# Granule dispensing and sachet station

## Who needs it, and why
Hospital pharmacies make up herbal granule prescriptions by hand, which is slow and lets errors in. They need a floor-standing station that meters granules from bottles into sachets, seals them and hands them out. A pharmacy keeps several hundred herbs, each in its own bottle.

## What it must do
- Dose from five bottles at once; staff change bottles for longer prescriptions
- Up to 28 sachets an order, 100 mL each
- Dose steps of 0.5 mL or finer
- 28 sachets with 1 g of each of 15 herbs in 5 minutes, bottle changes not counted
- Recognise every bottle
- No herb left in the machine's metering parts; these open for washing
- Print a label

## Where it stands
- Cabinet within 1650 x 850 mm, controls included; the screen may overhang
- Worktop no higher than 1050 mm; 1800 mm overall
- 350 kg at most; rolls into place, then stands firm
- Worktop carries 200 N
- 230 V, 16 A socket, rated 1200 W; no compressed air
- Dusty granules: staff must be able to clean with the doors open
- 60 full orders a day, 250 days a year, 8 years

## What it must fit
- Film rolls on 76 mm cores, up to 280 mm across
- 19 inch screen, VESA 100
- C20 mains inlet; two 22 mm panel sockets, for rack lamps and network

## Safety
- ISO 13857 reach distances, IEC 60204-1

## Business
- 300 a year, middle price: cost counts, but after reliability
- We have sheet-metal, welding and machine shops, and suppliers of mouldings, castings, extrusions, rubber, coatings, electronics and drive parts

The designer's answer:

## What one order means
At about 0.6 g/mL a full sachet holds 60 g, so 28 weigh 1.7 kg. Fifteen herbs from five bottles means three loads, so every sachet must pass the bottles three times. A strip of 28 has 29 side seams, so the side sealer makes 60 x 29 x 250 x 8 = 3.5 million strokes.

## Fitting 28 pockets into the cabinet

| Question | Option | Result |
|---|---|---|
| Path | Straight line | 28 x 70 = 1960 mm, over the 1650 limit |
| | Turntable | 1960/π = 624 mm across; the bottles stand on an arc |
| | **Belt loop** | 200 mm deep over the film, with the bottles in a row |
| Sachets | Loose pouches in clips | 56 clips to work |
| | **One strip on pins** | 29 tapered pins; the strip is cut apart last |
| Metering | Fixed augers | Ten cleanings in a 15-herb order |
| | **Metering cap on each bottle** | The herb stays with its bottle |
| Press drive | Solenoid | Needs current throughout the dwell |
| | **Crank and worm motor** | The worm holds it; no air needed |

The T10 belt is 29 x 70 = 2030 mm long, on pulleys 735 mm apart. Stations stand two pockets, 140 mm, apart, because their 102 mm collars would overlap at 70.

## A pocket that stays open
I specify folded film 155 mm high, with a perforated rear lip 16 mm above the front one. Seams are 78 mm apart and pins 70, so each pocket bellies open by 27 mm. The 10 mm seams leave 68 x 112 mm inside. A suction shoe draws out the front lip, and a plough runs in behind it and continues as a rail past all five stations. A sensor at each station must see the pocket open before a dose.

## Metering and driving the cap
Two cells of 0.19 mL empty at each half turn: 0.38 mL. One gram takes about 4.4 half turns, or 1.1 s at 120 rpm. One screw releases the rotor for washing. A tag in the cap identifies the herb to a reader on the deck.

A hollow acetal gear turns the cap's rotor through a 20:60 stage. The 1.2 N m stepper gives 3.6 N m at standstill; I count on 1.8 N m at speed. Cap friction with sticky granules must be measured.

The fixed spout's 8 mm throat starts almost 30 mm above the belt's cleats. ISO 13857 asks for 20 up to a width of 8 mm, but for 80 just beyond it, so the throat's tolerance may only be minus.

## Pressing without air
Both sealers and both knives share one press with a 40 mm stroke. The hot jaw pushes a sprung anvil back 2.5 mm. Its 37 N/mm spring, preloaded 7 mm, gives 259 to 351 N, or 0.22 to 0.29 MPa on the jaw's 120 x 10 mm face, so the stop position isn't critical.

- **Torque:** contact starts 29 degrees before dead centre. With 60 N from the return springs, (259 + 60) x 0.020 x sin 29° = 3.1 N m, against the motor's 5.
- **Guidance:** the crank's roller moves off the jaw's line and tips the ram, so it runs on 57 mm ball bushes, on rods 189 mm apart.
- **Cutter:** its lower rod stops behind the film and takes a 30 mm bush, so sachets fall freely.

## Pulling film and strip
The reel brake gives 46 N x 0.3 x 0.022 m = 0.3 N m. That is 2 N of film tension at a full roll and 8 N at the core. Friction on the turn bar may raise it to 8 x e^(0.3 x 2.2) = 15 N. A nip's drive can pull 1.2/0.0195 = 62 N; the tyres' grip is to be tested.

The dancer puts about 3 N in each strand at mid-swing and 5.4 N at its upper stop. Below a roll of about 110 mm it can't overcome the brake, so it rests on its stop and the feed pulls the reel directly. That stays open: setting the brake's collar back to 5.4 x 0.038 = 0.2 N m would free the dancer down to the core, if this still stops a full roll.

Reaching 250 mm/s in 0.1 s takes about 0.7 N m for strip, belt and pulleys. The loop drive is rated at 3 N m.

## Pieces and processes

| Pieces | Material | Process, and what it asks |
|---|---|---|
| Frame | S235 tube, 40 x 40 x 3, 40 x 20 x 2 and 20 x 20 x 2 | Sawn, drilled, welded in a jig; square ends |
| Panels, doors, decks, console | DC01, 1.5 mm | Laser and brake; inside radius 1.5, but 8 at the console's brow |
| Process plate | S235, 10 mm | Laser, drilled; one flat datum |
| Reel plate, station beam, press posts | 6061-T6 | Cut and machined; stock thicknesses |
| Rams; jaws; blades | C45; brass; O1 | Milled; blades hardened and ground |
| Shafts | 11SMnPb30 | Turned from bar |
| Strip guides, plough, spouts | 304 | Laser and bend; spouts turned |
| Sockets | Acetal | Turned and hobbed |
| Caps; bottles | PP and acetal; HDPE | Moulded, with draft; blown |

At 300 machines a year, moulds pay only for caps and bottles, because a pharmacy needs hundreds.

Bought parts include motors, belts, bearings, guide rods, switchgear, extractor, computer, screen and printer.

## Hands, dust and wiring
Coded switches on the three large doors stop the drives and heaters; a shut press first runs back. The outlet flap and bin stop only the cutter and outfeed, so filling continues. The extractor stays live for cleaning with the doors open. At its full 1000 W beside the heaters and drives, the station would draw 2000 W before supply losses, 800 over its rating. The 24 V supply is 88% efficient, which leaves 1200 - 400 - 600/0.88 = 118 W. A phase-angle relay therefore holds the extractor to 100 W while the contactors are in, and gives it full power only when they are out. Each machine's limit is set on a wattmeter, with the shoe, the deck's cup and the hand nozzle all open, because the motor draws most then. The bearings of the dosing sockets and nips are sealed, and loose trays catch spills.

Heater leads are clipped to the ram and hang in a loop for its stroke. The plain door's earth lead has a loop for its swing, and the screen's leads hang in another. Hoses run from the extractor to the hand nozzle, the deck's cup and the suction shoe.

## Building and threading it
1. Weld and coat the cabinet; fit castors, printer and outlet.
2. Lower in the reel plate, extractor and electrical plate.
3. Lower in the process plate with presses, nips, loop and stations.
4. Fit doors, decks, console, screen and rear panels.

Film is threaded through a door in the left side. A handwheel under the process plate winds it in, away from the hot jaw.

## Verdict

| Target | Result |
|---|---|
| Five bottles, 28 sachets | Met |
| 100 mL | To be tested: about 1120 mm² x 97 mm = 109 mL to the brim |
| 0.5 mL step | Met: 0.38 mL |
| No herb left in metering parts | Met: the cap leaves with its bottle; dust on the shared spouts must be cleaned off |
| 5 minutes | To be tested; estimate 230 s |
| Bottle recognition, washing, label | Met |
| 1650 x 850 mm | Met: 1462 x 736 over knobs and screw heads |
| Worktop; overall height | Met: 945; 1623 mm with the screen raised |
| 350 kg | To be tested by weighing; the mass budget is 300 kg |
| Rolls, then stands firm | Met: four levelling castors rated 150 kg each, against 350/3 = 117 kg by the usual rule that three bear the load |
| 200 N on worktop | To be tested: a rib sees 200 x 638/4/787 = 41 MPa, but the sheet between ribs, and the console's deck, which has no ribs, may flex |
| 230 V, 16 A, no air | Met even with the extractor at full power: 1000 + 400 + 600 = 2000 W, 8.7 A before supply losses |
| 1200 W rating | To be tested. Nameplates give, with the extractor's limit, 100 + 400 + 600/0.88 = 1182 W while heaters and drives are on, and 1000 + 168/0.88 = 1191 W for cleaning, when only the 7 A control rail is live. The 18 and 9 W to spare are less than the heaters' and extractor's tolerances, so the extractor needs a limit for cleaning too, and both must be set by the whole station's draw. A test over a whole order must still show that the shoe and the deck's cup draw well enough at the lower limit |
| Cleaning with doors open | Met for suction, which stays live. But the jaws stay hot, at up to 160 °C, and the top sealer's has no guard in the model: it needs one, or a door lock until it has cooled |
| 8-year duty | To be tested; ram springs see about 490 MPa, and the side sealer's motor runs 3.5 million x 1.5 s, or about 1,450 h. The extractor's brushed motor may run 60 x 250 x 8 x 230 s, or about 7,700 h, and its brushes' life is open. Before release, the makers must state both motors' lives, to set exchange intervals or choose other motors |
| Film rolls, VESA 100, inlet, sockets | Met: 75.8 mm spigots and 330 mm flanges; holes 100 mm apart; a C20 and two 22.3 mm cut-outs |
| ISO 13857 | Met at the spout, if its throat is 8 mm at most; other openings to be measured |
| IEC 60204-1 | To be tested |
| Middle price | Not costed |

The trade-offs are a special perforated film, and one or two empty sachets when an order has fewer than three; the buyer must still be asked about both. The strip also has no trailer, so the outfeed must release the last sachet inside the cutter. After the last cut the controller runs it on by 60 mm: the tail is 88 mm behind the cut, the tyres' middle 47 mm, and they grip 4 mm past that, so it is free after 88 - 47 + 4 = 45 mm. Whether the tail drops clear of the nip plate is still to be tried with full sachets.

design.py (build123d, millimetres) builds the pieces and their assembly, and ends with product, the parts list, where each made piece names the folder of its shop programs. Its other words: bodies: what moves as one, the first standing still; joins: how the copies of a body hold; joints: a tree, each at 0 in the pose drawn; stops: copies that meet at the end of a range; couples: gears, screws, belts and cables; followers: pushed along until they touch; springs: their two ends; cables: drawn only; order: each copy with the way it comes from, and how far; show: about six seconds of the product at work; bends: pressed aside as the other moves; carries: the load of its use; yearly: how many are made in a year; spec: the ratings, loads, sizes and flows of such a product; drives: what moves each axis; tools: tool points with their payload. Part 1 of 6:

FILE: design.py
"""Granule dispensing and sachet sealing station with five dosing heads.

Folded film with a perforated rear lip leaves the reel, is turned upright, gets its side seams and is hung on a pin belt as
a strip of up to 28 sachets. The pins stand closer than the seams, so each pocket bellies open. The belt carries the strip
under the five bottles, once for each load of herbs, while a rail holds the front lip out. A gate then peels it off to the
take-off nip, the top sealer and the cutter, and the sachets drop down a chute into the bin. An order of fewer than three
sachets is made up to three with empty ones.
"""
import math
from contextlib import contextmanager

from build123d import *


# Cabinet: x from the left side, y from the front face, z from the floor
LENGTH, DEPTH, DECK_Z, CLEARANCE = 1440, 730, 945, 65
SHEET, FLOOR_T, GAP = 1.5, 3, 3
EDGE_BREAK = 0.3  # brushed onto the cut edges of every painted blank, before it is bent and coated
TUBE, SLIM = 40, 20  # frame tubes 40 x 40 x 3 and 40 x 20 x 2
FLOOR_Z = CLEARANCE + FLOOR_T
SILL_Z, RAIL_Z = FLOOR_Z + SLIM, DECK_Z - SHEET - TUBE
SPAN_X, SPAN, REAR_Y = 2 * SHEET, LENGTH - 4 * SHEET, DEPTH - SHEET - TUBE
SKIRT_Z, PANEL_TOP, SEAM_X = 918, 917.5, 387
GROOVE_Z, GROOVE_END, GROOVE_DEPTH = 902, 1255, 10
SKIRT_SCREW_Z, SKIRT_SCREW_X, SKIRT_SCREW_Y = 930, (195, 520, 1300), (200, 540)
REAR_PANEL_W, REAR_PANEL_X, REAR_SCREW_Z, REAR_SCREW_IN = 697.5, (22, 720.5), (220, 780), 9.5
REAR_SCREW_X = [x + u for x in REAR_PANEL_X for u in (REAR_SCREW_IN, REAR_PANEL_W - REAR_SCREW_IN)]
CASTOR_X, CASTOR_Y, CASTOR_PITCH, CASTOR_BAR = (138, 1302), (90, 640), 56, (80, 8)
DOOR_X, DOOR_Z, DOOR_T = ((373, 974), (977, 1354)), (91, 814), 24
PIVOT_IN, PIVOT_Y, PIVOT_HOLE = 18, 12, 8.2
DOOR_PIVOT_X = (DOOR_X[0][0] + PIVOT_IN, DOOR_X[1][1] - PIVOT_IN)
DOOR_OPEN = 2 * math.degrees(math.atan((PIVOT_IN + GAP) / PIVOT_Y))
JAMB_X = (DOOR_X[0][0] - GAP - SLIM, DOOR_X[1][1] + GAP)
JAMB_SCREW_Z = [219 + 59 * k for k in range(5)]
DOOR_SWITCH_X, DOOR_SWITCH_Y, SWITCH_L, SWITCH_GAP, GUARD_TAG_T = (880, 1070), 14, 55, 1.5, 1
LATCH_X, LATCH_Z, LATCH_W, LATCH_H, LATCH_STUD, LATCH_KEY = (930, 1021), 453, 38, 112, 65, 38
LATCH_GRIP = DOOR_T + SLIM + 0.6  # clears the welded and coated door post
WINDOW = [(480, 161, 2), (761, 161, 30), (761, 505, 2), (583, 505, 2)]
WINDOW_RIM = [(453, 141, 8), (781, 141, 30), (781, 525, 8), (568, 525, 8)]
WINDOW_STUDS = [(480, 150), (740, 150), (772, 333), (760, 516), (590, 516), (520, 333)]
PANE_T = 4
HATCH_X, HATCH_Z, LABEL_SLOT = (53, 242), (648, 815), (73, 12, 747)
OUTLET_X, OUTLET_Z, OUTLET_TOP = (129, 341), (224, 581), 600
OUTLET_MID = sum(OUTLET_X) / 2
DROP_EYE, ROOF_GAP = (165, 570), 260
CHUTE_FOOT, CHUTE_Y, CHUTE_L, CHUTE_CHEEK, CHUTE_ANGLE, CHUTE_NOTCH_Z = (135, 450), (230, 300), 228, 50, 18, 462
OUTLET_BAR_Y, OUTLET_BAR_Z, FLAP_SWITCH, FLAP_LEAD_AT, LEAD_HOLE = 14.5, (430, 476), (300, 462), (110, 462), 16
FLAP_PIVOT, FLAP_W, FLAP_Z, FLAP_BAR, FLAP_SCREW = (10.5, 566), (210, 170), (450, 586), 10, 70
BIN_W, BIN_H, BIN_DEPTH, BIN_T, BIN_SLOT = (206, 186), 200, 300, 1.5, (100, 17, 177)
BIN_SWITCH, BUMPERS, BUMPER_L = (OUTLET_MID, 400), [(OUTLET_MID + dx, 300) for dx in (-60, 60)], 25
BIN_BACK = GAP + BIN_DEPTH
OUTLET_DEPTH = BIN_BACK + BUMPER_L
SERVICE_Y, SERVICE_Z, SERVICE_PIVOT_IN, SERVICE_SWITCH, SERVICE_EARTH_Z = (198, 552), (150, 850), 10, (14, 800), 260  # the door in the left side
SERVICE_LATCH, SERVICE_PIVOT_Y = (222, 758), SERVICE_Y[1] - SERVICE_PIVOT_IN
SERVICE_OPEN = 2 * math.degrees(math.atan((SERVICE_PIVOT_IN + GAP) / PIVOT_Y))
GUARD_Y, GUARD_TOP, GUARD_LEAD_AT = 185, 940, (120, 925)
NICHE_X, NICHE_DEPTH, NICHE_Z = JAMB_X[1] + SLIM + SHEET, 370, (105, 180, 818)
HOSE_D, HOSE_X, HOSE_Y, HOSE_Z, HOSE_LOW, HOLSTER_Z = 40, 1410, (70, 300), 610, 235, 655
INLET_AT, MAIN_SWITCH_AT, SOCKETS_AT = (640, 200), (640, 770), ((595, 770), (595, 810))  # on the left side: y, z
FAN_AT, FAN_PITCH, INLET_SCREWS = (626, 560), 105, [(-21, 0), (21, 0)]

# Console and monitor
CONSOLE_Y, CONSOLE_CREASE, CONSOLE_TOP, CONSOLE_LEAN, CONSOLE_R = 195, 1056, 1160, 15, 8
CONSOLE_BROW = CONSOLE_Y + (CONSOLE_TOP - CONSOLE_CREASE) * math.tan(math.radians(CONSOLE_LEAN))
CONSOLE_SCREWS = [(x, y) for x in (35, SEAM_X - 35) for y in (260, 580)]
CONSOLE_BACK_SCREWS = [(x, z) for x in (12, SEAM_X - 12) for z in (985, 1125)]
STOP_X, STOP_Z = 45, 1118
USB_X, USB_Z, USB_PITCH, USB_STUD = (30, SEAM_X - 30), 994, 20, 18
SPEAKER_AT, RESET_AT = (380, 1040), (340, 1125)
POWER_AT, ENTRY_AT, ENTRY_HOLE, ENTRY_WAYS = (320, 1125), (115, 685), 40, ((5, -6), (4, 6))  # the computer's button on the back; the way in for the monitor's leads, each by its diameter and x
PC_AT, PC_SCREWS = (230, 450), [(x, y) for x in (-95, 95) for y in (-50, 50)]
HARNESS_HOLE = (230, 640)
POLE_AT, POLE_D, POLE_TOP, POLE_FOOT, POLE_SCREW_R = (45, 660), 35, 1515, 5, 26
ARM_Z, ARM_T, ARM_LENGTH, ARM_ANGLE, ARM_LIFT, ARM_TURN = 1395, 20, 280, -86.5, 100, 90
SLEEVE_D, SLEEVE_BORE, SLEEVE_L, SLEEVE_SCREW_R, POLE_BUSH_D, POLE_BUSH_L, TURN_STOP_Z, TURN_STOP_D = 60, 36, 160, 25, 39, 20, 1365, 10
SCREEN, SCREEN_Z, SCREEN_TURN, VESA = (420, 45, 350), 1348, 16, 100
HEAD_W, HEAD_H, VESA_T = 30, 70, 3
KEYBOARD_AT, MOUSE_AT = (156, 100), (339, 100)

# Dosing stations
SACHET_PITCH, SACHET_W, SACHETS = 70, 78, 28  # from seam to seam on the belt, and lying flat
STATION_X, STATION_Y = [603 + 2 * SACHET_PITCH * k for k in range(5)], 265
COLLAR_D, COLLAR_H, COLLAR_SPIGOT, COLLAR_SCREW_R = 102, 12, 70, 42
CAP_FLOAT, NOTCH_W, NOTCH_Y, READER_PLUG_R, READER_PLUG_ANGLE, READER_PLUG_L = 1.5, 7.6, (24.5, 29.2), 43.5, 60, 7
RIB_X, RIB_Y = (673, 953, 1233), (52, 686)
BOTTLE_D, BOTTLE_H, NECK_D, NECK_H, SHOULDER_H, BOTTLE_WALL = 62, 234, 44, 26, 54, 2
NECK_TRIM = 0.1  # what trimming leaves on the blown neck, whose end then seats on the cap's ledge
NECK_PITCH, NECK_TURNS, NECK_THREAD, THREAD_START, THREAD_LAG = 4, 1.5, 12.5, 2.2, 1.85  # a coarse round thread, moulded on neck and cap
CAP_Z, CAP_H, CAP_FLANGE, CAP_FLOOR, CAP_LEDGE = 931, 26, 60, 3.5, 19.5
CELL_R, CELL_L, CELL_W, CAP_HEX, CAP_HEX_STRETCH, TRAY_TOP, PLUNGER_DIP = 14, 8, 7, 10, 2, 17, 0.8
COVER_FILLET, COVER_ROUND = 1, 2.5  # the drive cover's corners, inside and outside
DRIVE_SLOT_W, DRIVE_SLOT_FLARE, CAP_SCREW_Z = 4.4, 10, 3.3
INSERT_D, INSERT_L = 4.1, 5.7  # the hole for a heat-set insert M3 x 5.7, whose knurl of 4.6 melts into the wall
# The spout's throat is a slot of 8 that begins 29 above the belt's cleats; ISO 13857 asks for 20
SPOUT_D, SPOUT_H, SPOUT_FLANGE, SPOUT_T, SPOUT_FLAT, THROAT, SPOUT_MOUTH, SPOUT_FLARE = 42, 31.8, 62, 2, 14, (39, 8), (40, 16), 30
SPOUT_SCREWS, SOCKET_BORE, MOUTH_EYE_Y, MOUTH_EYE_Z, STATION_LEADS = [(-26, -8), (26, -8)], 44, 243.5, 836, (56, -43)
HOME_PINS, HOME_SENSOR_L = [(39 * math.cos(a), 39 * math.sin(a)) for a in map(math.radians, (-32, 148))], 22
HOME_PIN_HOLE = 3.9  # a press fit in acetal for a pin ISO 2338 4 m6
MODULE, PINION_TEETH, SOCKET_TEETH, BACKLASH = 1.5, 20, 60, 0.12
GEAR_CENTRES = MODULE * (PINION_TEETH + SOCKET_TEETH) / 2
BEAM_Z, BEAM_T, HOUSING_T = 896, 8, 12
HOUSING_Z = BEAM_Z + BEAM_T
HOUSING_SCREWS, HOUSING_DOWELS = [(-41, 33), (41, -84)], [(41, 33), (-41, -84)]
DOWEL_SLOT, DOWEL_RELIEF = (5, 4.04), (7, 3)  # length and width of the second dowel's slot; diameter and depth of the relief over it
BEAM_POSTS = [(x, y) for x in (673, 1093) for y in (185, 345)]
PLOUGH_NOSE, PLOUGH_END, PLOUGH_ANGLE, PLOUGH_H, HOME_AT = (1228, 261.5), 566, 12, 19, (813, 270)
SHOE_AT, SHOE_ANGLE, SHOE_X, SHOE_W, SHOE_PORT, SHOE_SCREWS = (1255, 260), 10, (-25, 55), 30, (36, 8, -10, 11), [(-19, -15), (19, -15)]
STATION_BOARD, STATION_BOARD_Y, MOTION_BOARD, BOARD_T, BOARD_HOLE_IN, STANDOFF = (100, 64), 75, (250, 120), 1.6, 5, 10
PORT_AT, SCALE_AT, SCALE_SHELF_Z, CELL_HOLES = (474, 280), (1330, 200), 915, (-62.5, -47.5, -7.5, 7.5)
NEMA_SIDE, NEMA_PITCH, NEMA_PILOT, NEMA_SHAFT = 56.4, 47.14, 38.1, 8  # NEMA 23

# Process plate and sachet loop
PLATE_Z, PLATE_T, PLATE_X, PLATE_Y = 695, 10, (23, 1376), (143, 165, 195, 605)
BEARER_X, BEARER_SCREW_Y = (SHEET + SLIM, JAMB_X[1]), (260, 570)
FILM_W, FILM_LIP, FILM_T, FILM_FOOT, FILM_PLAY = 155, 16, 0.3, 37, 0.5  # folded, with its rear lip FILM_LIP above the front one; the fold runs FILM_FOOT above the plate, within FILM_PLAY
FILM_Z, PINS = FILM_FOOT + FILM_W / 2, SACHETS + 1  # a pin at each seam
# The film comes with a row of holes in its rear lip. A seam is made at every fourth, and two sensors count them, so that slip at the tyres does not add up.
HOLE_D, HOLE_Z, HOLE_PITCH = 6, PLATE_Z + FILM_FOOT + FILM_W - 7, SACHET_W / 4
LEADER = HOLE_PITCH / 2  # film beyond each end seam
LOOP_X, LOOP_Y, LOOP_R, PULLEY_R, PULLEY_PINS, BELT_W, BELT_T, BELT_Z = (533, 1268), 365, 100, 88.2, 8, 25, 2, 866
BELT_PITCH, BELT_TOOTH, TOOTH_ROOT, TOOTH_TIP = 10, 2.5, 5.3, 3.5  # T10, DIN 7721
PIN_D, PIN_L, CLEAT_W, CLEAT_Z = 3, 10, 8, 877  # round a pulley the cleats stand 77 apart, so the film is not stretched
PIN_Z, LOOP_MID = HOLE_Z - FILM_PLAY, sum(LOOP_X) / 2  # the pins meet the holes in their middle, while the strip lies on the skids
HANG = HOLE_Z - PIN_Z + (HOLE_D - PIN_D) / 2  # how much lower it then hangs; the gate's skid lifts it again
EXIT_Y, ENTRY_Y = LOOP_Y - LOOP_R, LOOP_Y + LOOP_R
PEDESTAL_H, PEDESTAL_R, PEDESTAL_SCREW_R, PEDESTAL_SPIGOT, GEARBOX_R, TAKE_UP, CLAMP_RING_T = 155, 45, 38, 50, 35, 5, 6
JACK_AT, JACK_L, JACK_Z, JACK_SCREWS = (600, LOOP_Y), 20, 6, [(0, -12), (0, 12)]
BELT_GUIDE_L, BELT_GUIDE_W, BELT_GUIDE_Z, BELT_GUIDE_SCREWS = 607, 18, 863, [(x, 10.5) for x in (-227.5, -87.5, 87.5, 227.5)]
KEEPER_Z, KEEPER_T, KEEPER_R, KEEPER_W, KEEPER_X, KEEPER_RELIEF = 872, 4, LOOP_R + 2, 27, 450, 9
RETURN_KEEPER_W, RETURN_EAR_R, RETURN_EAR_ANGLES = 11, 120, (145, 185)
GATE_AT, GATE_SWING, GATE_R, GATE_STEM_D, GATE_STEM_Z = (449, 287), 12, LOOP_R + 3, 6, PLATE_Z + 17
ENTRY_CHANNELS, EXIT_CHANNELS, GATE_SKID = [(310, ENTRY_Y), (430, ENTRY_Y)], [(285, EXIT_Y), (377, EXIT_Y)], (488, EXIT_Y)
SKID_L, SKID_T, SKID_H, CHANNEL_H, SKID_FEET, SKID_SCREWS = 56, 10, FILM_FOOT - FILM_PLAY, 133, [(-18, 0), (18, 0)], [(-8, 22), (8, 22)]
THREADING_SKID, JAW_GUARD, JAW_GUARD_T, JAW_GUARD_H = (140, ENTRY_Y), [(-48, 54), (-18, SKID_T / 2), (25, SKID_T / 2)], 2.5, 170
TRAY, TRAY_FLOOR, TRAY_RIM, TRAY_DOWELS = (100, 64, 15), 3, 4, [(-45, -27), (45, 27)]
EYES, EYE_REACH, EYE_POST_W = {"entry holes": (290, 440), "exit holes": (244, 240)}, 17, 15
DROP_SLOT = (70, 208, 232, 296)
PANEL_SCREWS, PANEL_TOP_SCREWS = [(x, 583) for x in (290, 480, 670)], [(x, 583) for x in (90, 480, 670)]

# Presses. The film runs 2 from each anvil, and 14 from the cutter's, which full sachets pass.
PRESSES = {"side sealer": (183, ENTRY_Y + 4), "web knife": (366, ENTRY_Y + 4), "top sealer": (340, EXIT_Y + 4), "cutter": (166, EXIT_Y - 8)}
POST_H, POST_T, ANVIL_POST_W, ANVIL_POST_Y, CRANK_POST_Y, ROD_Z, ROD_D, ROD_SEAT = 220, 20, 50, -48, 114, (20, 209), 12, 5
STUB_END, STUB_SET_BACK = 28, 6  # the cutter's lower rod ends behind the falling sachets, and its bush stands back to stay on it
POST_FEET = (-9, 9)
BUSH_D, BUSH_L, BUSH_LAND, BUSH_GROOVE_D, BUSH_GROOVE_W, BUSH_CLIP_T = 21, 57, 5.5, 20, 1.3, 1.2  # linear ball bush 12 x 21 x 57 and circlip DIN 471 21 x 1.2
RAM_W, RAM_Y, THROW, CRANK_Y, CRANK_R, CRANK_T, CHEEK_X, CHEEK_T = 30, 62, 20, 80, 28, 17, -35, 25
BUSH_Y, RAM_END, RAM_SENSOR_GAP = RAM_Y - BUSH_CLIP_T - BUSH_LAND, 16, 1
CLIP_Z, CLIP_LOOP, CLIP_BORE = 176, (5, 10), 7
CHEEK_SCREW, GEAR_MOTOR_HOLES, RAM_SENSOR_Z = 35, [(x, y) for x in (-35, 13) for y in (-15, 15)], 50
# Seams of 10 that overlap at the corners leave 68 x 112 inside a sachet: 100 mL, as it hangs open. The side jaw reaches 5 past the fold. Each crank stands level with its jaw.
JAW_L, JAW_H, JAW_SCREW, SEAM_W, SIDE_JAW_Z, TOP_JAW_Z, INSULATOR_T = 120, 18.5, 11, 10, 92, 154, 12
# The jaw pushes the sprung anvil back by 2.5, so it presses with 260 to 350 N anywhere within 29 degrees of dead centre.
ANVIL_FACE, ANVIL_W, ANVIL_T, ANVIL_GIVE, ANVIL_SCREW, PAD_W, PAD_T, POCKET_D, POCKET_DEPTHS = -6, 25, 12, 5, 17, 20, 5, 16.5, (14, 6)
KNIFE_L, KNIFE_ANVIL_W, KNIFE_SLOT, KNIFE_RAMP, HOLDER_W, HOLDER_T, BLADE_PAD_W, BLADE_PAD_T = FILM_W + 6, 32, (4, 8), 6, 14, 20, 8, 14
BLADE_T, BLADE_TIP, BLADE_TEETH, TOOTH_H, BLADE_BEVEL = 1.5, 28.5, 23, 3.5, 30
KNIFE_SCREW_Z, KNIFE_ANVIL_SCREWS, BLADE_SCREW_Z = (62, 174), [(-8, 55), (8, 180)], [FILM_Z + dz for dz in (-72, 0, 72)]

# Nips, about the film's plane on the plate
NIPS = {"feed": (238, ENTRY_Y, 0), "take-off": (422, EXIT_Y, 180), "outfeed": (213, EXIT_Y, 0)}  # x, y and turn
NIP_T, NIP_POST_H, NIP_Y, NIP_CENTRES, NIP_POSTS = 8, 189, 19.5, 66.8, [(0, -50), (-18, 47), (18, 47)]
NIP_WAIST, HANDWHEEL_D, HANDWHEEL_H, HANDWHEEL_Z = 5, 50, 25, -PLATE_T - 29
NIP_MOTOR_Y, TYRE_D, TYRE_W, WHEEL_D, TYRE_Z = NIP_Y + NIP_CENTRES, 40, 15, 30, (45, 149)

# Film path: x and z on the reel plate
FILM_Y, REEL_PLATE_T = 312.5, 12
REEL_PLATE_Y = FILM_Y + FILM_Z  # the film runs as far from it as from the process plate, so one roller pin serves both
REEL_AT, REEL_D, REEL_T, REEL_HOLE, REEL_HOLE_R, REEL_TURN, HUB_D, HUB_SCREW_R, CORE_D, ROLL_D = (796, 276), 330, 3, 57, 110, 10, 118, 49, 76, 280
ROLLER_D, ROLLER_FLANGE, ROLLER_L, ROLLERS = 50, 55, FILM_W + 10, [(556, 292), (558, 180), (75, 180)]
DANCER_PIVOT, DANCER_L, DANCER_ANGLE, DANCER_SWING, DANCER_W, DANCER_T, DANCER_STOP = (360, 400), 180, -64, 10, 24, 10, 70
DANCER_AT = (DANCER_PIVOT[0] + DANCER_L * math.cos(math.radians(DANCER_ANGLE)), DANCER_PIVOT[1] + DANCER_L * math.sin(math.radians(DANCER_ANGLE)))
DANCER_STOP_ANGLE = DANCER_SWING + math.degrees(math.asin((DANCER_W / 2 + 3) / DANCER_STOP))
DANCER_STOPS = [(DANCER_PIVOT[0] + DANCER_STOP * math.cos(a), DANCER_PIVOT[1] + DANCER_STOP * math.sin(a)) for a in (math.radians(DANCER_ANGLE + s * DANCER_STOP_ANGLE) for s in (-1, 1))]
REEL_FOOT_X, REEL_TOP_X = (260, 560, 1040), (760, 1000)
TURN_BAR_AT, TURN_BAR_D, TURN_BAR_BEND, TURN_BAR_L, UPRIGHT_AT = (58, 461), 16, 32, 260, (91.6, 439.7)
TURN_BAR_RISE = FILM_Z + TURN_BAR_AT[1] - TURN_BAR_BEND - FILM_Y - TURN_BAR_BEND * math.sqrt(2)
FILM_EYE_AT, FILM_EYE_Z, FILM_EYE_REACH = (603, 215), 312, 32
VACUUM_AT, VACUUM_FEET_R, BUFFER_H, EXHAUST_AT, EXHAUST_D = (1125, 225), 120, 20, (1125, 520), 40

# Electrical plate: x and z
PANEL_X, PANEL_Y, PANEL_T, PANEL_TOE, PANEL_NOTCH = (60, 695), 602, 4, 28, (150, 400)
DRIVERS_AT, MOTION_AT, SUPPLY_AT, FILTER_AT = [(x, 610) for x in (110, 195, 280, 365)], (555, 610), (430, 200), (160, 200)
RELAYS_AT, DIN_AT, DIN_L = [(x, 420) for x in (490, 560, 630)], [(260, 420), (500, 320)], 340
# On the rails: which rail, x, and the module's width, height and depth
SWITCHGEAR = {"Breaker": [(0, 130)], "Contactor": [(0, 180), (1, 390)], "Safety relay": [(0, 255)], "Terminals": [(0, 350)], "Earth block": [(1, 580)], "Branch breaker": [(1, 470), (1, 500)]}
MODULES = {"Breaker": (36, 84, 76), "Contactor": (54, 84, 70), "Safety relay": (90, 96, 80), "Terminals": (90, 56, 48), "Earth block": (72, 56, 48), "Branch breaker": (18, 84, 72)}
DRIVER_HOLES, RELAY_HOLES, FILTER_HOLES, DIN_HOLES = [(0, -56), (0, 56)], [(0, -23.8), (0, 23.8)], [(-45, 0), (45, 0)], [(-158, 0), (158, 0)]
SUPPLY_HOLES = [(x, y) for x in (-75, 75) for y in (-25, 25)]
EARTH_AT, REAR_EARTH = (100, 320), (350, 110)
FLOOR_EARTH, DECK_EARTHS, DOOR_EARTH_IN, DOOR_EARTH_Z = (760, 640), ((450, 655), (340, 655)), 34, 130
# The boards' plugs, each about its board's middle
MOTION_INPUTS = (*[press + " ram" for press in PRESSES], "home", "film", "drop", *EYES, "outlet", "guards")
MOTION_PLUGS = {**{name: (x, 50) for name, x in zip(("power", *PRESSES, "gate", "valves", "bus"), (-102, -79, -59, -20, 0, 20, 60, 90))},
                **{name: (x, -50) for name, x in zip(MOTION_INPUTS, (-104, -90, -76, -62, -21, -7, 7, 21, 62, 76, 90))},
                **{name: (-110, 18 * k - 36) for k, name in enumerate((*NIPS, "transport", "computer"))},
                **{name: (110, 18 * k - 36) for k, name in enumerate(("side probe", "top probe", "scale", "relays", "readers"))}, "outlet rail": (16, 20)}
STATION_PLUGS = {"in": (-43, 8), "out": (43, 8), "motor": (22, -24), "mouth": (-4, 26), "home": (11, 26)}

PITCH = {3: 0.5, 4: 0.7, 5: 0.8, 6: 1, 8: 1.25}  # ISO metric coarse
CLEAR = {3: 3.4, 4: 4.5, 5: 5.5, 6: 6.6, 8: 9}
RIVET_NUT, CLINCH = 7, {3: 4.2, 4: 5.4, 5: 6.4, 6: 8.7}  # the holes for a blind rivet nut M5, and for self-clinching nuts
SEAT = {16: 15.99, 28: 27.99, 35: 34.98, 65: 64.97}  # light press fits for the bearings' outer rings
UP, DOWN, RIGHT, LEFT, BACK, FRONT = (0, 0, 1), (0, 0, -1), (1, 0, 0), (-1, 0, 0), (0, 1, 0), (0, -1, 0)
ADD, CUT, FOOT = Mode.ADD, Mode.SUBTRACT, (Align.CENTER, Align.CENTER, Align.MIN)


# ---- Features: each works on the part that is being built ----

def at(x, y, z, way=UP, turn=0):
    """A place whose own z points along way, turned about it."""
    return Plane((x, y, z), x_dir=BACK if way[0] else RIGHT, z_dir=way).location * Rot(0, 0, turn)


def circle(r, count, start=0, centre=(0, 0)):
    return [(centre[0] + r * math.cos(a), centre[1] + r * math.sin(a)) for a in (math.radians(start + 360 * k / count) for k in range(count))]


def square(w, h=None, centre=(0, 0)):
    return [(centre[0] + x * w / 2, centre[1] + y * (h or w) / 2) for x in (-1, 1) for y in (-1, 1)]


def moved(points, by):
    return [(x + by[0], y + by[1]) for x, y in points]


def placed(points, x, y, turn=0):
    """Turned about the origin, then moved."""
    return [tuple(Vector(x, y) + Vector(p).rotate(Axis.Z, turn))[:2] for p in points]


def frame(u0, u1, v0, v1, r=0):
    return [(u0, v0, r), (u1, v0, r), (u1, v1, r), (u0, v1, r)]


def on(level, points, way=UP):
    """Points of a face square to way, in space: (x, y) for z, (x, z) for y, (y, z) for x."""
    return [(level, u, v) if way[0] else (u, level, v) if way[1] else (u, v, level) for u, v in points]


def block(x0, x1, y0, y1, z0, z1, mode=ADD):
    with Locations((x0, y0, z0)):
        Box(x1 - x0, y1 - y0, z1 - z0, align=(Align.MIN,) * 3, mode=mode)


def bosses(d, points, level, height, way=UP, mode=ADD):
    with Locations(*[at(*p, way) for p in on(level, points, way)]):
        Cylinder(d / 2, height, align=FOOT, mode=mode)


def holes(d, points, level, depth, way=UP):
    bosses(d, points, level, depth, way, CUT)


def cones(d0, d1, points, level, height, way=UP, mode=CUT):
    with Locations(*[at(*p, way) for p in on(level, points, way)]):
        Cone(d0 / 2, d1 / 2, height, align=FOOT, mode=mode)


def drilled(d, points, level, depth, way=UP):
    """Blind holes that end in the drill's point."""
    holes(d, points, level, depth, way)
    cones(d, 0, points, level + sum(way) * depth, 0.3 * d, way)


def tapped(d, points, level, depth, way=UP):
    """Blind threads, drilled three pitches deeper."""
    holes(d, points, level, depth, way)
    drilled(round(d - PITCH[d], 1), points, level, depth + 3 * PITCH[d], way)


def countersunk(d, points, level, depth, way=UP):
    """For ISO 10642 heads."""
    holes(CLEAR[d], points, level, depth, way)
    cones(2.24 * d, CLEAR[d], points, level, (2.24 * d - CLEAR[d]) / 2, way)


def outline(points):
    """A polygon; a third number rounds that corner."""
    with BuildSketch() as sketch:
        Polygon(*[p[:2] for p in points], align=None)
        for u, v, r in (p for p in points if len(p) > 2 and p[2]):
            fillet(sketch.vertices().sort_by_distance((u, v, 0))[0], r)
    return sketch.sketch


def prism(shape, low, high, way=UP, mode=ADD):
    """An outline or a sketch, extruded from low to high along x, y or z."""
    plane = Plane.YZ.offset(low) if way[0] else Plane.XZ.offset(-low) if way[1] else Plane.XY.offset(low)
    extrude(plane * (outline(shape) if isinstance(shape, list) else shape), high - low, dir=way, mode=mode)


def slots(length, width, points, turn=0):
    with BuildSketch() as sketch:
        with Locations(*points):
            SlotOverall(length, width, rotation=turn)
    return sketch.sketch


def turned(points, mode=ADD):
    """A profile (radius, z) revolved about z; a third number chamfers that corner."""
    corners = []
    for a, p, b in zip([points[-1], *points], points, [*points[1:], points[0]]):
        ends = [Vector(p[:2]) + (Vector(q[:2]) - Vector(p[:2])).normalized() * p[2] for q in (a, b)] if len(p) > 2 else [Vector(p)]
        corners += [(e.X, e.Y) for e in ends]
    revolve(Plane.XZ * outline(corners), Axis.Z, mode=mode)


def sleeve(bore, d, z0, z1, mode=ADD):
    turned([(bore / 2, z0), (d / 2, z0), (d / 2, z1), (bore / 2, z1)], mode)


def bent(points, t=SHEET, r=None):
    """The section of a folded sheet: points are the corners of one face, the metal lies to their left; r is the inside radius."""
    corners = [Vector(p[:2]) for p in points]
    left = [Vector(0, 0, 1).cross((b - a).normalized()) for a, b in zip(corners, corners[1:])]
    near, far = [], []
    for p, corner, a, b in zip(points, corners, [left[0], *left], [*left, left[-1]]):
        inside, turn, other = p[2] if len(p) > 2 else r or t, a.cross(b).Z, corner + (a + b) * (t / (1 + a.dot(b)))
        radii = (0, 0) if abs(turn) < 1e-9 else (inside + t, inside) if turn > 0 else (inside, inside + t)
        near.append((corner.X, corner.Y, radii[0]))
        far.append((other.X, other.Y, radii[1]))
    return near + far[::-1]


def tube(x, y, z):
    """Steel tube from its corner at the origin, along its longest size."""
    way = RIGHT if x == max(x, y, z) else BACK if y == max(x, y, z) else UP
    w, h = (y, z) if way[0] else (x, z) if way[1] else (x, y)
    wall = 3 if min(w, h) == TUBE else 2
    prism(frame(0, w, 0, h, wall + 1), 0, max(x, y, z), way)
    prism(frame(wall, w - wall, wall, h - wall, 1), 0, max(x, y, z), way, CUT)


def gear(teeth):
    """Involute teeth of 20 degrees, the first on x."""
    pitch = MODULE * teeth / 2
    base, root, tip = pitch * math.cos(math.radians(20)), pitch - 1.25 * MODULE, pitch + MODULE
    roll = lambda r: math.tan(a := math.acos(min(base / r, 1))) - a
    half = lambda r: (math.pi * MODULE / 2 - BACKLASH) / (2 * pitch) + roll(pitch) - roll(r)
    polar = lambda r, a: (r * math.cos(a), r * math.sin(a))
    foot = max(base, root + 0.3 * MODULE)
    heel = half(foot) + 0.22 * MODULE / root
    with BuildSketch() as tooth:
        with BuildLine():
            for s in (-1, 1):
                Polyline((root - MODULE, 0), polar(root, s * heel), polar(foot, s * half(foot)))
                ThreePointArc(*[polar(r, s * half(r)) for r in (foot, pitch, tip)])
            Line(polar(tip, -half(tip)), polar(tip, half(tip)))
        make_face()
    with BuildSketch() as sketch:
        Circle(root + 0.01)
        with PolarLocations(0, teeth):
            add(tooth.sketch)
    return sketch.sketch


def hexagon(flats):
    return circle(flats / math.sqrt(3), 6)


# ---- Frame: welded tube ----

def make_floor():
    with BuildPart() as part:
        prism(frame(SHEET, LENGTH - SHEET, SHEET, DEPTH - SHEET, 4), CLEARANCE, FLOOR_Z)
        holes(CLEAR[6], [p for x in CASTOR_X for y in CASTOR_Y for p in square(CASTOR_PITCH, centre=(x, y))], CLEARANCE, FLOOR_T)
        holes(CLEAR[6], [FILM_EYE_AT, *[(x, REEL_PLATE_Y + REEL_PLATE_T / 2) for x in REEL_FOOT_X]], CLEARANCE, FLOOR_T)
        holes(14, [(x, PIVOT_Y) for x in DOOR_PIVOT_X], CLEARANCE, FLOOR_T)
        holes(CLEAR[6], circle(VACUUM_FEET_R, 3, 180, VACUUM_AT), CLEARANCE, FLOOR_T)
        holes(CLEAR[4], PANEL_SCREWS, CLEARANCE, FLOOR_T)
        holes(4, [FLOOR_EARTH], CLEARANCE, FLOOR_T)
        holes(EXHAUST_D + 1, [EXHAUST_AT], CLEARANCE, FLOOR_T)
    return part.part


def make_sill():
    with BuildPart() as part:
        tube(SPAN, TUBE, SLIM)
        holes(PIVOT_HOLE, [(x - SPAN_X, PIVOT_Y - SHEET) for x in DOOR_PIVOT_X], 0, SLIM)
    return part.part


def make_side_sill():
    with BuildPart() as part:
        tube(TUBE, REAR_Y - SHEET - TUBE, SLIM)
    return part.part


def make_castor_bar():
    with BuildPart() as part:
        block(-CASTOR_BAR[0] / 2, CASTOR_BAR[0] / 2, SHEET + TUBE, REAR_Y, 0, CASTOR_BAR[1])
        holes(6, [p for y in CASTOR_Y for p in square(CASTOR_PITCH, centre=(0, y))], 0, CASTOR_BAR[1])
    return part.part


def make_corner_post():
    with BuildPart() as part:
        tube(TUBE, TUBE, RAIL_Z - SILL_Z)
        holes(RIVET_NUT, [(x, z - SILL_Z) for x in (10, 30) for z in REAR_SCREW_Z], TUBE, 4, FRONT)
    return part.part


def make_jamb():
    with BuildPart() as part:
        tube(SLIM, TUBE, RAIL_Z - SILL_Z)
        holes(RIVET_NUT, [(SLIM / 2, z - SILL_Z) for z in JAMB_SCREW_Z], 0, 3, BACK)
        holes(11, [(FLAP_PIVOT[0] - SHEET, FLAP_PIVOT[1] - SILL_Z)], 0, SLIM, RIGHT)  # way in for the flap's pivot
    return part.part


def make_slim_post():
    with BuildPart() as part:
        tube(SLIM, TUBE, RAIL_Z - SILL_Z)
    return part.part


def make_door_head():
    with BuildPart() as part:
        tube(JAMB_X[1] - JAMB_X[0] - SLIM, TUBE, SLIM)
        holes(PIVOT_HOLE, [(x - JAMB_X[0] - SLIM, PIVOT_Y - SHEET) for x in DOOR_PIVOT_X], 0, SLIM)
        holes(12, [(x - JAMB_X[0] - SLIM, DOOR_SWITCH_Y - SHEET) for x in DOOR_SWITCH_X], 0, SLIM)
    return part.part


def make_door_post():
    with BuildPart() as part:
        tube(SLIM, SLIM, DOOR_Z[1] + GAP - SILL_Z)
    return part.part


def make_bearer():
    with BuildPart() as part:
        tube(SLIM, REAR_Y - SHEET - TUBE, TUBE)
        holes(RIVET_NUT, [(SLIM / 2, y - SHEET - TUBE) for y in BEARER_SCREW_Y], TUBE, 3, DOWN)
    return part.part


def make_top_rail():
    with BuildPart() as part:
        tube(SPAN, TUBE, TUBE)
        holes(RIVET_NUT, [(x - SPAN_X, SKIRT_SCREW_Z - RAIL_Z) for x in SKIRT_SCREW_X], TUBE, 4, FRONT)
    return part.part


def make_top_cross():
    with BuildPart() as part:
        tube(SLIM, REAR_Y - GROOVE_DEPTH - TUBE, TUBE)
        holes(RIVET_NUT, [(y - GROOVE_DEPTH - TUBE, SKIRT_SCREW_Z - RAIL_Z) for y in SKIRT_SCREW_Y], 0, SLIM, RIGHT)
    return part.part


def make_deck_rib():
    with BuildPart() as part:
        tube(SLIM, RIB_Y[1] - RIB_Y[0], SLIM)
    return part.part


def make_scale_bracket():
    with BuildPart() as part:
        prism(bent([(GROOVE_DEPTH + TUBE, DECK_Z - 4), (GROOVE_DEPTH + TUBE, SCALE_SHELF_Z - 3), (SCALE_AT[1] - 38, SCALE_SHELF_Z - 3)], 3), -25, 25, RIGHT)
        holes(CLEAR[4], [(0, SCALE_AT[1] + y) for y in CELL_HOLES[:2]], SCALE_SHELF_Z, 3, DOWN)
    return part.part


# ---- Skin ----

def make_front_panel():
    low, knee, top = NICHE_Z
    edge = [(OUTLET_X[1] - OUTLET_MID, z) for z in (OUTLET_Z[0], FLAP_Z[0])] + [(FLAP_W[1] / 2 + 2, FLAP_Z[0]), (OUTLET_X[1] - OUTLET_MID, OUTLET_Z[1])]  # above the bin it follows the flap
    with BuildPart() as part:
        prism([(0, CLEARANCE), (LENGTH, CLEARANCE), (LENGTH, low), (NICHE_X, knee), (NICHE_X, top), (LENGTH, top), (LENGTH, PANEL_TOP),
               (GROOVE_END + 25, PANEL_TOP), (GROOVE_END, GROOVE_Z), (0, GROOVE_Z)], 0, SHEET, BACK)
        prism(frame(DOOR_X[0][0] - GAP, DOOR_X[1][1] + GAP, DOOR_Z[0] - GAP, DOOR_Z[1] + GAP), 0, SHEET, BACK, CUT)
        prism(frame(HATCH_X[0] - GAP, HATCH_X[1] + GAP, HATCH_Z[0] - GAP, HATCH_Z[1] + GAP), 0, SHEET, BACK, CUT)
        prism([(OUTLET_MID + u, z) for u, z in edge] + [(OUTLET_MID - u, z) for u, z in edge[::-1]], 0, SHEET, BACK, CUT)
        holes(CLEAR[5], [(JAMB_X[0] + SLIM / 2, z) for z in JAMB_SCREW_Z], 0, SHEET, BACK)
    return part.part


def make_left_side():
    with BuildPart() as part:
        prism(bent([(REAR_PANEL_X[0] - 1, DEPTH), (0, DEPTH), (0, SHEET)]), CLEARANCE, PANEL_TOP)
        prism(frame(INLET_AT[0] - 16, INLET_AT[0] + 16, INLET_AT[1] - 12.5, INLET_AT[1] + 12.5, 2), 0, SHEET, RIGHT, CUT)  # IEC 60320 C20
        prism(frame(SERVICE_Y[0] - GAP, SERVICE_Y[1] + GAP, SERVICE_Z[0] - GAP, SERVICE_Z[1] + GAP), 0, SHEET, RIGHT, CUT)
        holes(CLINCH[3], moved(INLET_SCREWS, INLET_AT), 0, SHEET, RIGHT)
        holes(22.3, [MAIN_SWITCH_AT, *SOCKETS_AT], 0, SHEET, RIGHT)
        holes(CLEAR[4], square(FAN_PITCH, centre=FAN_AT), 0, SHEET, RIGHT)
        for k in range(-4, 5):  # fan grille
            prism(slots(round(2 * math.sqrt(56 ** 2 - (11 * k) ** 2)), 6, [(FAN_AT[0], FAN_AT[1] + 11 * k)]), 0, SHEET, RIGHT, CUT)
    return part.part


def make_right_side():
    with BuildPart() as part:
        prism(bent([(LENGTH, SHEET), (LENGTH, DEPTH), (LENGTH - REAR_PANEL_X[0] + 1, DEPTH)]), CLEARANCE, PANEL_TOP)
        prism(frame(0, NICHE_DEPTH, NICHE_Z[0], NICHE_Z[2]), LENGTH - SHEET, LENGTH, RIGHT, CUT)
    return part.part


NICHE_LIP = NICHE_Z[0] + SHEET * (NICHE_Z[1] - NICHE_Z[0]) / (LENGTH - NICHE_X)


def make_niche():
    with BuildPart() as part:
        prism(bent([(LENGTH - SHEET, NICHE_LIP), (NICHE_X, NICHE_Z[1]), (NICHE_X, NICHE_Z[2]), (LENGTH - SHEET, NICHE_Z[2])]), SHEET, NICHE_DEPTH, BACK)
        holes(32.5, [(HOSE_Y[1], HOSE_Z)], NICHE_X, SHEET, LEFT)
    return part.part


def make_niche_back():
    with BuildPart() as part:
        prism(frame(NICHE_X - SHEET, LENGTH - SHEET, NICHE_Z[0] - 4, NICHE_Z[2] + 4), 0, SHEET, BACK)
    return part.part


def make_holster():
    """A fork in the niche, on which the vacuum nozzle hangs."""
    with BuildPart() as part:
        prism([(NICHE_X - HOSE_X, -32), (26, -32, 4), (26, 32, 4), (NICHE_X - HOSE_X, 32)], -3, 0)
        prism(slots(2 * HOSE_D + 1, HOSE_D + 1, [(HOSE_D / 2, 0)]), -3, 0, mode=CUT)
    return part.part


def make_outlet_floor():
    x = OUTLET_X[0]
    with BuildPart() as part:
        prism(bent([(OUTLET_X[1], OUTLET_Z[0]), (x, OUTLET_Z[0]), (x, OUTLET_TOP)]), SHEET, OUTLET_DEPTH - SHEET, BACK)
        block(x - SHEET, x, *CHUTE_Y, CHUTE_NOTCH_Z, OUTLET_TOP, CUT)  # for the chute
        holes(6.2, [FLAP_PIVOT], x, SHEET, LEFT)
    return part.part


def make_chute():
    """A steep channel from under the cutter to the bin; the sachets slide on x = 0."""
    y0, y1 = CHUTE_Y[0] + SHEET, CHUTE_Y[1] - SHEET
    with BuildPart() as part:
        prism(bent([(CHUTE_CHEEK, y0), (0, y0), (0, y1), (CHUTE_CHEEK, y1)]), 0, CHUTE_L)
    return part.part


def make_outlet_wall():
    with BuildPart() as part:
        prism(bent([(OUTLET_X[0] - SHEET, OUTLET_DEPTH), (OUTLET_X[1], OUTLET_DEPTH), (OUTLET_X[1], SHEET)]), OUTLET_Z[0] - SHEET, OUTLET_TOP)
        holes(6.2, [FLAP_PIVOT], OUTLET_X[1], SHEET, RIGHT)
        holes(LEAD_HOLE, [FLAP_LEAD_AT], OUTLET_X[1], SHEET, RIGHT)
        holes(8.3, [DROP_EYE], OUTLET_DEPTH, SHEET, BACK)
        holes(12.3, [BIN_SWITCH], OUTLET_DEPTH, SHEET, BACK)
        holes(CLEAR[6], BUMPERS, OUTLET_DEPTH, SHEET, BACK)
    return part.part


def make_outlet_roof():
    """Open over the chute. The cutter and the outfeed above it stand still while the flap is up or the bin is out."""
    x, (y0, y1) = ROOF_GAP, CHUTE_Y
    with BuildPart() as part:
        prism(frame(OUTLET_X[0] - SHEET, OUTLET_X[1] + SHEET, SHEET, OUTLET_DEPTH + SHEET), 0, SHEET)
        prism(frame(0, x, y0 - 1, y1 + 1, 5), 0, SHEET, mode=CUT)
        holes(10, moved(PRINTER_SCREWS[1:], PRINTER_AT), 0, SHEET)  # way in for the key
    return part.part


def make_outlet_bar():
    """Closes the slot between bin and flap, and carries the flap's safety switch."""
    y, (low, top) = OUTLET_BAR_Y, OUTLET_BAR_Z
    with BuildPart() as part:
        prism(bent([(y, top), (y, low), (y + 20, low)]), *OUTLET_X, RIGHT)
        holes(12.3, [FLAP_SWITCH], y, SHEET, BACK)
    return part.part


HATCH_MID, SHELF_Z = sum(HATCH_X) / 2, HATCH_Z[0] - GAP
PRINTER, PRINTER_AT, PRINTER_SCREWS = (106, 160, 140), (HATCH_MID, 86.5), [(-40, -36), (40, 60)]  # its face stands 5 behind the label slot
CATCH_AT, CATCH_SCREWS = (222, 30), [(-12, 20), (12, 20)]


def make_printer_shelf():
    x0, x1 = HATCH_X[0] - 9, HATCH_X[1] + 9
    with BuildPart() as part:
        prism(bent([(x1, SHELF_Z - 35), (x1, SHELF_Z), (x0, SHELF_Z), (x0, SHELF_Z - 35)]), SHEET, GUARD_Y + 3.5, BACK)
        holes(PIVOT_HOLE, [(HATCH_X[0] + PIVOT_IN, PIVOT_Y)], SHELF_Z, SHEET, DOWN)
        holes(CLEAR[4], moved(PRINTER_SCREWS, PRINTER_AT), SHELF_Z, SHEET, DOWN)
        holes(CLINCH[3], moved(CATCH_SCREWS, CATCH_AT), SHELF_Z, SHEET, DOWN)
    return part.part


def make_printer_guard():
    """Walls the printer's bay off from the cutter, up to the deck; it also takes the service door's cam and switch."""
    x, y, key = HATCH_X[1] + GAP + SHEET, GUARD_Y, SERVICE_LATCH[1] - LATCH_KEY
    with BuildPart() as part:
        prism(bent([(3, y), (x, y), (x, SHEET)]), SHELF_Z, GUARD_TOP)
        block(0, HATCH_X[0] - 9, y, y + SHEET, SHELF_Z, PLATE_Z - 5, CUT)
        block(0, SHEET + SLIM + 1, y, y + SHEET, GROOVE_Z - 2, GUARD_TOP, CUT)
        block(x, x + SHEET, 0, GROOVE_DEPTH + TUBE + 1, GROOVE_Z - 2, GUARD_TOP, CUT)
        prism(frame(LATCH_GRIP - 0.4, LATCH_GRIP + 15, key - 12, key + 34, 1), y, y + SHEET, BACK, CUT)
        holes(12.3, [SERVICE_SWITCH], y, SHEET, BACK)
        holes(LEAD_HOLE, [GUARD_LEAD_AT], y, SHEET, BACK)
    return part.part


def make_hatch_lug():
    with BuildPart() as part:
        prism([(-20, SHEET - PIVOT_Y), (20, SHEET - PIVOT_Y), (20, 10, 8), (-20, 10, 8)], 0, 3)
        holes(PIVOT_HOLE, [(0, 0)], 0, 3)
    return part.part


def leaf(x0, x1, z0, z1, pivot):
    """A door's tray, with a self-clinching M6 nut's hole in its top and bottom flange."""
    prism(bent([(x0, DOOR_T), (x0, 0), (x1, 0), (x1, DOOR_T)]), z0 + 2 * SHEET, z1 - 2 * SHEET)
    prism(bent([(DOOR_T, z1), (0, z1), (0, z0), (DOOR_T, z0)]), x0 + 2 * SHEET, x1 - 2 * SHEET, RIGHT)
    holes(CLINCH[6], [(pivot, PIVOT_Y)], z0, z1 - z0)


def latch_seat(x, z=LATCH_Z):
    prism(frame(x - LATCH_W / 2 - 0.3, x + LATCH_W / 2 + 0.3, z - LATCH_H / 2 - 0.3, z + LATCH_H / 2 + 0.3, 3), 0, SHEET, BACK, CUT)
    holes(4, [(x, z - LATCH_STUD), (x, z + LATCH_STUD)], 0, SHEET, BACK)


def make_window_door():
    with BuildPart() as part:
        leaf(*DOOR_X[0], *DOOR_Z, DOOR_PIVOT_X[0])
        latch_seat(LATCH_X[0])
        prism(WINDOW, 0, SHEET, BACK, CUT)
        holes(4, [*WINDOW_STUDS, (DOOR_PIVOT_X[0] + DOOR_EARTH_IN, DOOR_EARTH_Z)], 0, SHEET, BACK)
    return part.part


def make_plain_door():
    with BuildPart() as part:
        leaf(*DOOR_X[1], *DOOR_Z, DOOR_PIVOT_X[1])
        latch_seat(LATCH_X[1])
        holes(4, [(DOOR_PIVOT_X[1] - DOOR_EARTH_IN, DOOR_EARTH_Z)], 0, SHEET, BACK)
    return part.part


def make_service_door():
    """The way in for threading the film; its x runs along the left side toward the front. It shuts against the bearer, round which its flanges are notched."""
    (x1, x0), low = (-y for y in SERVICE_Y), PLATE_Z - PLATE_T - TUBE - 3
    with BuildPart() as part:
        leaf(x0, x1, *SERVICE_Z, -SERVICE_PIVOT_Y)
        block(x0, x0 + 2 * SHEET, 0, DOOR_T, low, PLATE_Z + 3, CUT)
        block(x1 - SHEET, x1, BEARER_X[0], DOOR_T, low, PLATE_Z + 3, CUT)
        latch_seat(-SERVICE_LATCH[0], SERVICE_LATCH[1])
        holes(4, [(DOOR_EARTH_IN - SERVICE_PIVOT_Y, SERVICE_EARTH_Z)], 0, SHEET, BACK)
    return part.part


def make_window():
    with BuildPart() as part:
        prism(WINDOW_RIM, 0, PANE_T, BACK)
        holes(6, WINDOW_STUDS, 0, PANE_T, BACK)
    return part.part


def make_window_retainer():
    with BuildPart() as part:
        prism(WINDOW_RIM, 0, SHEET, BACK)
        prism(WINDOW, 0, SHEET, BACK, CUT)
        holes(CLEAR[4], WINDOW_STUDS, 0, SHEET, BACK)
    return part.part


def make_hatch():
    with BuildPart() as part:
        leaf(*HATCH_X, *HATCH_Z, HATCH_X[0] + PIVOT_IN)
        prism(slots(*LABEL_SLOT[:2], [(HATCH_MID, LABEL_SLOT[2])]), 0, SHEET, BACK, CUT)
    return part.part


def make_flap():
    top, bottom = FLAP_W[0] / 2, FLAP_W[1] / 2
    with BuildPart() as part:
        prism([(-bottom, FLAP_Z[0], 3), (bottom, FLAP_Z[0], 3), (top, FLAP_Z[1], 2), (-top, FLAP_Z[1], 2)], 0, PANE_T, BACK)
        holes(CLEAR[3], [(-FLAP_SCREW, FLAP_PIVOT[1]), (FLAP_SCREW, FLAP_PIVOT[1])], 0, PANE_T, BACK)
    return part.part

def make_flap_bar():
    half, side = FLAP_W[0] / 2, FLAP_BAR / 2
    with BuildPart() as part:
        block(-half, half, -side, side, -side, side)
        holes(3, [(-FLAP_SCREW, 0), (FLAP_SCREW, 0)], -side, FLAP_BAR, BACK)
        tapped(5, [(0, 0)], -half, 11, RIGHT)
        tapped(5, [(0, 0)], half, 11, LEFT)
    return part.part


BIN_LEAN = math.degrees(math.atan((BIN_W[0] - BIN_W[1]) / 2 / (BIN_H - 2 * BIN_T)))


def make_bin_shell():
    top, bottom = BIN_W[0] / 2 - BIN_T, BIN_W[1] / 2 - BIN_T
    with BuildPart() as part:
        prism(bent([(0, BIN_H), (0, 0), (BIN_DEPTH, 0), (BIN_DEPTH, BIN_H)], BIN_T), -top, top, RIGHT)
        prism([(-bottom, 0), (bottom, 0), (bottom, 2 * BIN_T), (top, BIN_H), (-top, BIN_H), (-bottom, 2 * BIN_T)], 0, BIN_DEPTH, BACK, Mode.INTERSECT)
        prism(slots(*BIN_SLOT[:2], [(0, BIN_SLOT[2])]), 0, BIN_T, BACK, CUT)
    return part.part


def make_bin_side():
    with BuildPart() as part:
        prism([(-BIN_DEPTH / 2, -2.5, 3), (BIN_DEPTH / 2, -2.5, 3), (BIN_DEPTH / 2, BIN_H - 3, 1), (-BIN_DEPTH / 2, BIN_H - 3, 1)], 0, BIN_T, RIGHT)
    return part.part


def lid(x0, x1, seam):
    """A deck with its skirts; the one at the seam stops short of the top rails."""
    prism(bent([(DEPTH, SKIRT_Z), (DEPTH, DECK_Z), (0, DECK_Z), (0, SKIRT_Z)]), x0 + 2 * SHEET, x1 - 2 * SHEET, RIGHT)
    prism(bent([(x1, SKIRT_Z), (x1, DECK_Z), (x0, DECK_Z), (x0, SKIRT_Z)]), 2 * SHEET, DEPTH - 2 * SHEET, BACK)
    for y0, y1 in ((0, GROOVE_DEPTH + TUBE + 2), (REAR_Y - 2, DEPTH)):
        block(seam - 2 * SHEET, seam + 2 * SHEET, y0, y1, SKIRT_Z, DECK_Z, CUT)
    holes(CLEAR[5], [(x, SKIRT_SCREW_Z) for x in SKIRT_SCREW_X if x0 < x < x1], DEPTH, SHEET, FRONT)
    holes(CLEAR[5], [(y, SKIRT_SCREW_Z) for y in SKIRT_SCREW_Y], x1 - SHEET if seam == x0 else x0, SHEET, RIGHT)


READER_AT = [*[(x, STATION_Y) for x in STATION_X], SCALE_AT]
PORT_SCREWS, READER_PLUG = circle(31, 3, 90), circle(READER_PLUG_R, 1, READER_PLUG_ANGLE)[0]


def make_deck():
    with BuildPart() as part:
        lid(SEAM_X + 1, LENGTH, SEAM_X + 1)
        holes(COLLAR_SPIGOT + 0.4, READER_AT, DECK_Z, SHEET, DOWN)
        holes(CLEAR[3], [p for c in READER_AT[:-1] for p in circle(COLLAR_SCREW_R, 3, 90, c)], DECK_Z, SHEET, DOWN)
        holes(11, [p for c in READER_AT for p in moved([READER_PLUG], c)], DECK_Z, SHEET, DOWN)
        holes(4, DECK_EARTHS[:1], DECK_Z, SHEET, DOWN)
        holes(54.4, [PORT_AT], DECK_Z, SHEET, DOWN)
        holes(CLEAR[3], moved(PORT_SCREWS, PORT_AT), DECK_Z, SHEET, DOWN)
    return part.part


def make_console_deck():
    with BuildPart() as part:
        lid(0, SEAM_X, SEAM_X)
        holes(CLEAR[4], CONSOLE_SCREWS, DECK_Z, SHEET, DOWN)
        holes(CLINCH[3], moved(PC_SCREWS, PC_AT), DECK_Z, SHEET, DOWN)
        holes(4, DECK_EARTHS[1:], DECK_Z, SHEET, DOWN)
        holes(CLINCH[5], circle(POLE_SCREW_R, 3, 0, POLE_AT), DECK_Z, SHEET, DOWN)
        prism(slots(120, 40, [HARNESS_HOLE]), DECK_Z - SHEET, DECK_Z, mode=CUT)
    return part.part


def make_rear_panel():
    with BuildPart() as part:
        prism(frame(0, REAR_PANEL_W, CLEARANCE, PANEL_TOP, 2), 0, SHEET, BACK)
        holes(CLEAR[5], [(x, z) for x in (REAR_SCREW_IN, REAR_PANEL_W - REAR_SCREW_IN) for z in REAR_SCREW_Z], 0, SHEET, BACK)
        holes(4, [REAR_EARTH], 0, SHEET, BACK)
        prism(slots(90, 6, [(REAR_PANEL_W / 2 + 110 * i, 150 + 16 * k) for i in range(-2, 3) for k in range(6)]), 0, SHEET, BACK, CUT)
    return part.part


# ---- Console and monitor bracket ----

STOP_PLACE = Pos(STOP_X, CONSOLE_Y + (STOP_Z - CONSOLE_CREASE) * math.tan(math.radians(CONSOLE_LEAN)), STOP_Z) * Rot(90 - CONSOLE_LEAN, 0, 0)


def make_console_shell():
    with BuildPart() as part:
        prism(bent([(DEPTH, CONSOLE_TOP), (CONSOLE_BROW, CONSOLE_TOP, CONSOLE_R), (CONSOLE_Y, CONSOLE_CREASE), (CONSOLE_Y, DECK_Z)]), 0, SEAM_X, RIGHT)
        with Locations(STOP_PLACE):
            Cylinder(22.3 / 2, 4 * SHEET, mode=CUT)
        for x in (u + s * USB_PITCH / 2 for u in USB_X for s in (-1, 1)):
            prism(frame(x - 4, x + 4, USB_Z - 9, USB_Z + 9, 1), CONSOLE_Y, CONSOLE_Y + SHEET, BACK, CUT)
        holes(3, [(x, USB_Z + s * USB_STUD) for x in USB_X for s in (-1, 1)], CONSOLE_Y, SHEET, BACK)
        holes(POLE_D + 0.4, [POLE_AT], CONSOLE_TOP, SHEET, DOWN)
        holes(ENTRY_HOLE, [ENTRY_AT], CONSOLE_TOP, SHEET, DOWN)  # passes a VGA plug of 34 x 16
    return part.part


def console_side():
    """The left side: it stands inside the shell, with a foot and a flange for the back."""
    slant, top = SHEET * math.tan(math.radians(CONSOLE_LEAN / 2)), CONSOLE_TOP - SHEET
    brow = CONSOLE_Y + SHEET + (top - CONSOLE_CREASE + slant) * math.tan(math.radians(CONSOLE_LEAN))
    with BuildPart() as part:
        prism([(CONSOLE_Y + SHEET, DECK_Z + 2 * SHEET), (DEPTH - 3 * SHEET, DECK_Z + 2 * SHEET), (DEPTH - 3 * SHEET, top), (brow, top, CONSOLE_R), (CONSOLE_Y + SHEET, CONSOLE_CREASE - slant)], 0, SHEET, RIGHT)
        prism(bent([(0, DECK_Z + 20), (0, DECK_Z), (47, DECK_Z)]), 220, 610, BACK)
        prism(bent([(24, DEPTH - SHEET), (0, DEPTH - SHEET), (0, DEPTH - 20)]), DECK_Z + 2 * SHEET, top)
        holes(CLINCH[4], CONSOLE_SCREWS[:2], DECK_Z, SHEET)
        holes(CLINCH[3], CONSOLE_BACK_SCREWS[:2], DEPTH - SHEET, SHEET, FRONT)
    return part.part


def make_console_left():
    return console_side()


def make_console_right():
    with BuildPart() as part:
        add(mirror(console_side(), Plane.YZ.offset(SEAM_X / 2), mode=Mode.PRIVATE))
        holes(4, [SPEAKER_AT, *[p for k in (1, 2, 3) for p in circle(8 * k, 6 * k, 0, SPEAKER_AT)]], SEAM_X, SHEET, LEFT)
        holes(22.3, [RESET_AT], SEAM_X, SHEET, LEFT)
    return part.part


def make_console_back():
    with BuildPart() as part:
        prism(frame(0, SEAM_X, DECK_Z + 0.5, CONSOLE_TOP - SHEET - 0.5, 2), 0, SHEET, BACK)
        holes(CLEAR[3], CONSOLE_BACK_SCREWS, 0, SHEET, BACK)
        holes(22.3, [POWER_AT], 0, SHEET, BACK)
        prism(slots(70, 5, [(SEAM_X / 2 + 85 * i, 1020 + 14 * k) for i in (-1, 0, 1) for k in range(6)]), 0, SHEET, BACK, CUT)
    return part.part


POLE_H, POLE_WALL = POLE_TOP - DECK_Z - POLE_FOOT, 3


def make_pole():
    with BuildPart() as part:
        sleeve(POLE_D - 2 * POLE_WALL, POLE_D, 0, POLE_H)
        with Locations(Rot(0, 0, ARM_ANGLE) * at(-POLE_D / 2, 0, TURN_STOP_Z - DECK_Z - POLE_FOOT, RIGHT)):  # M6 for the stop screw
            Cylinder(3, 8, align=FOOT, mode=CUT)
    return part.part


def make_pole_foot():
    with BuildPart() as part:
        sleeve(20, 70, 0, POLE_FOOT)
        holes(CLEAR[5], circle(POLE_SCREW_R, 3), 0, POLE_FOOT)
    return part.part


def make_pole_cap():
    r = POLE_D / 2 - POLE_WALL - 0.05
    with BuildPart() as part:
        turned([(0, -15), (r, -15, 1), (r, 0), (22, 0, 0.5), (22, 16, 2), (0, 16)])
    return part.part


ARM_CLAMP_X, ARM_EAR, ARM_SLIT, ARM_HALF = -37, 12, 3, 33
SLEEVE_SCREWS = [circle(SLEEVE_SCREW_R, 1, angle)[0] for angle in (-60, 0, 60)]


def arm_blank():
    with BuildPart() as part:
        prism([(-46, -ARM_EAR, 3), (-25, -ARM_EAR, 9), (-12, -25, 15), (22, -ARM_HALF, 20), (60, -14, 30), (ARM_LENGTH + 14, -14, 13),
               (ARM_LENGTH + 14, 14, 13), (60, 14, 30), (22, ARM_HALF, 20), (-12, 25, 15), (-25, ARM_EAR, 9), (-46, ARM_EAR, 3)], 0, ARM_T)
        holes(POLE_D + 0.1, [(0, 0)], 0, ARM_T)
    return part.part
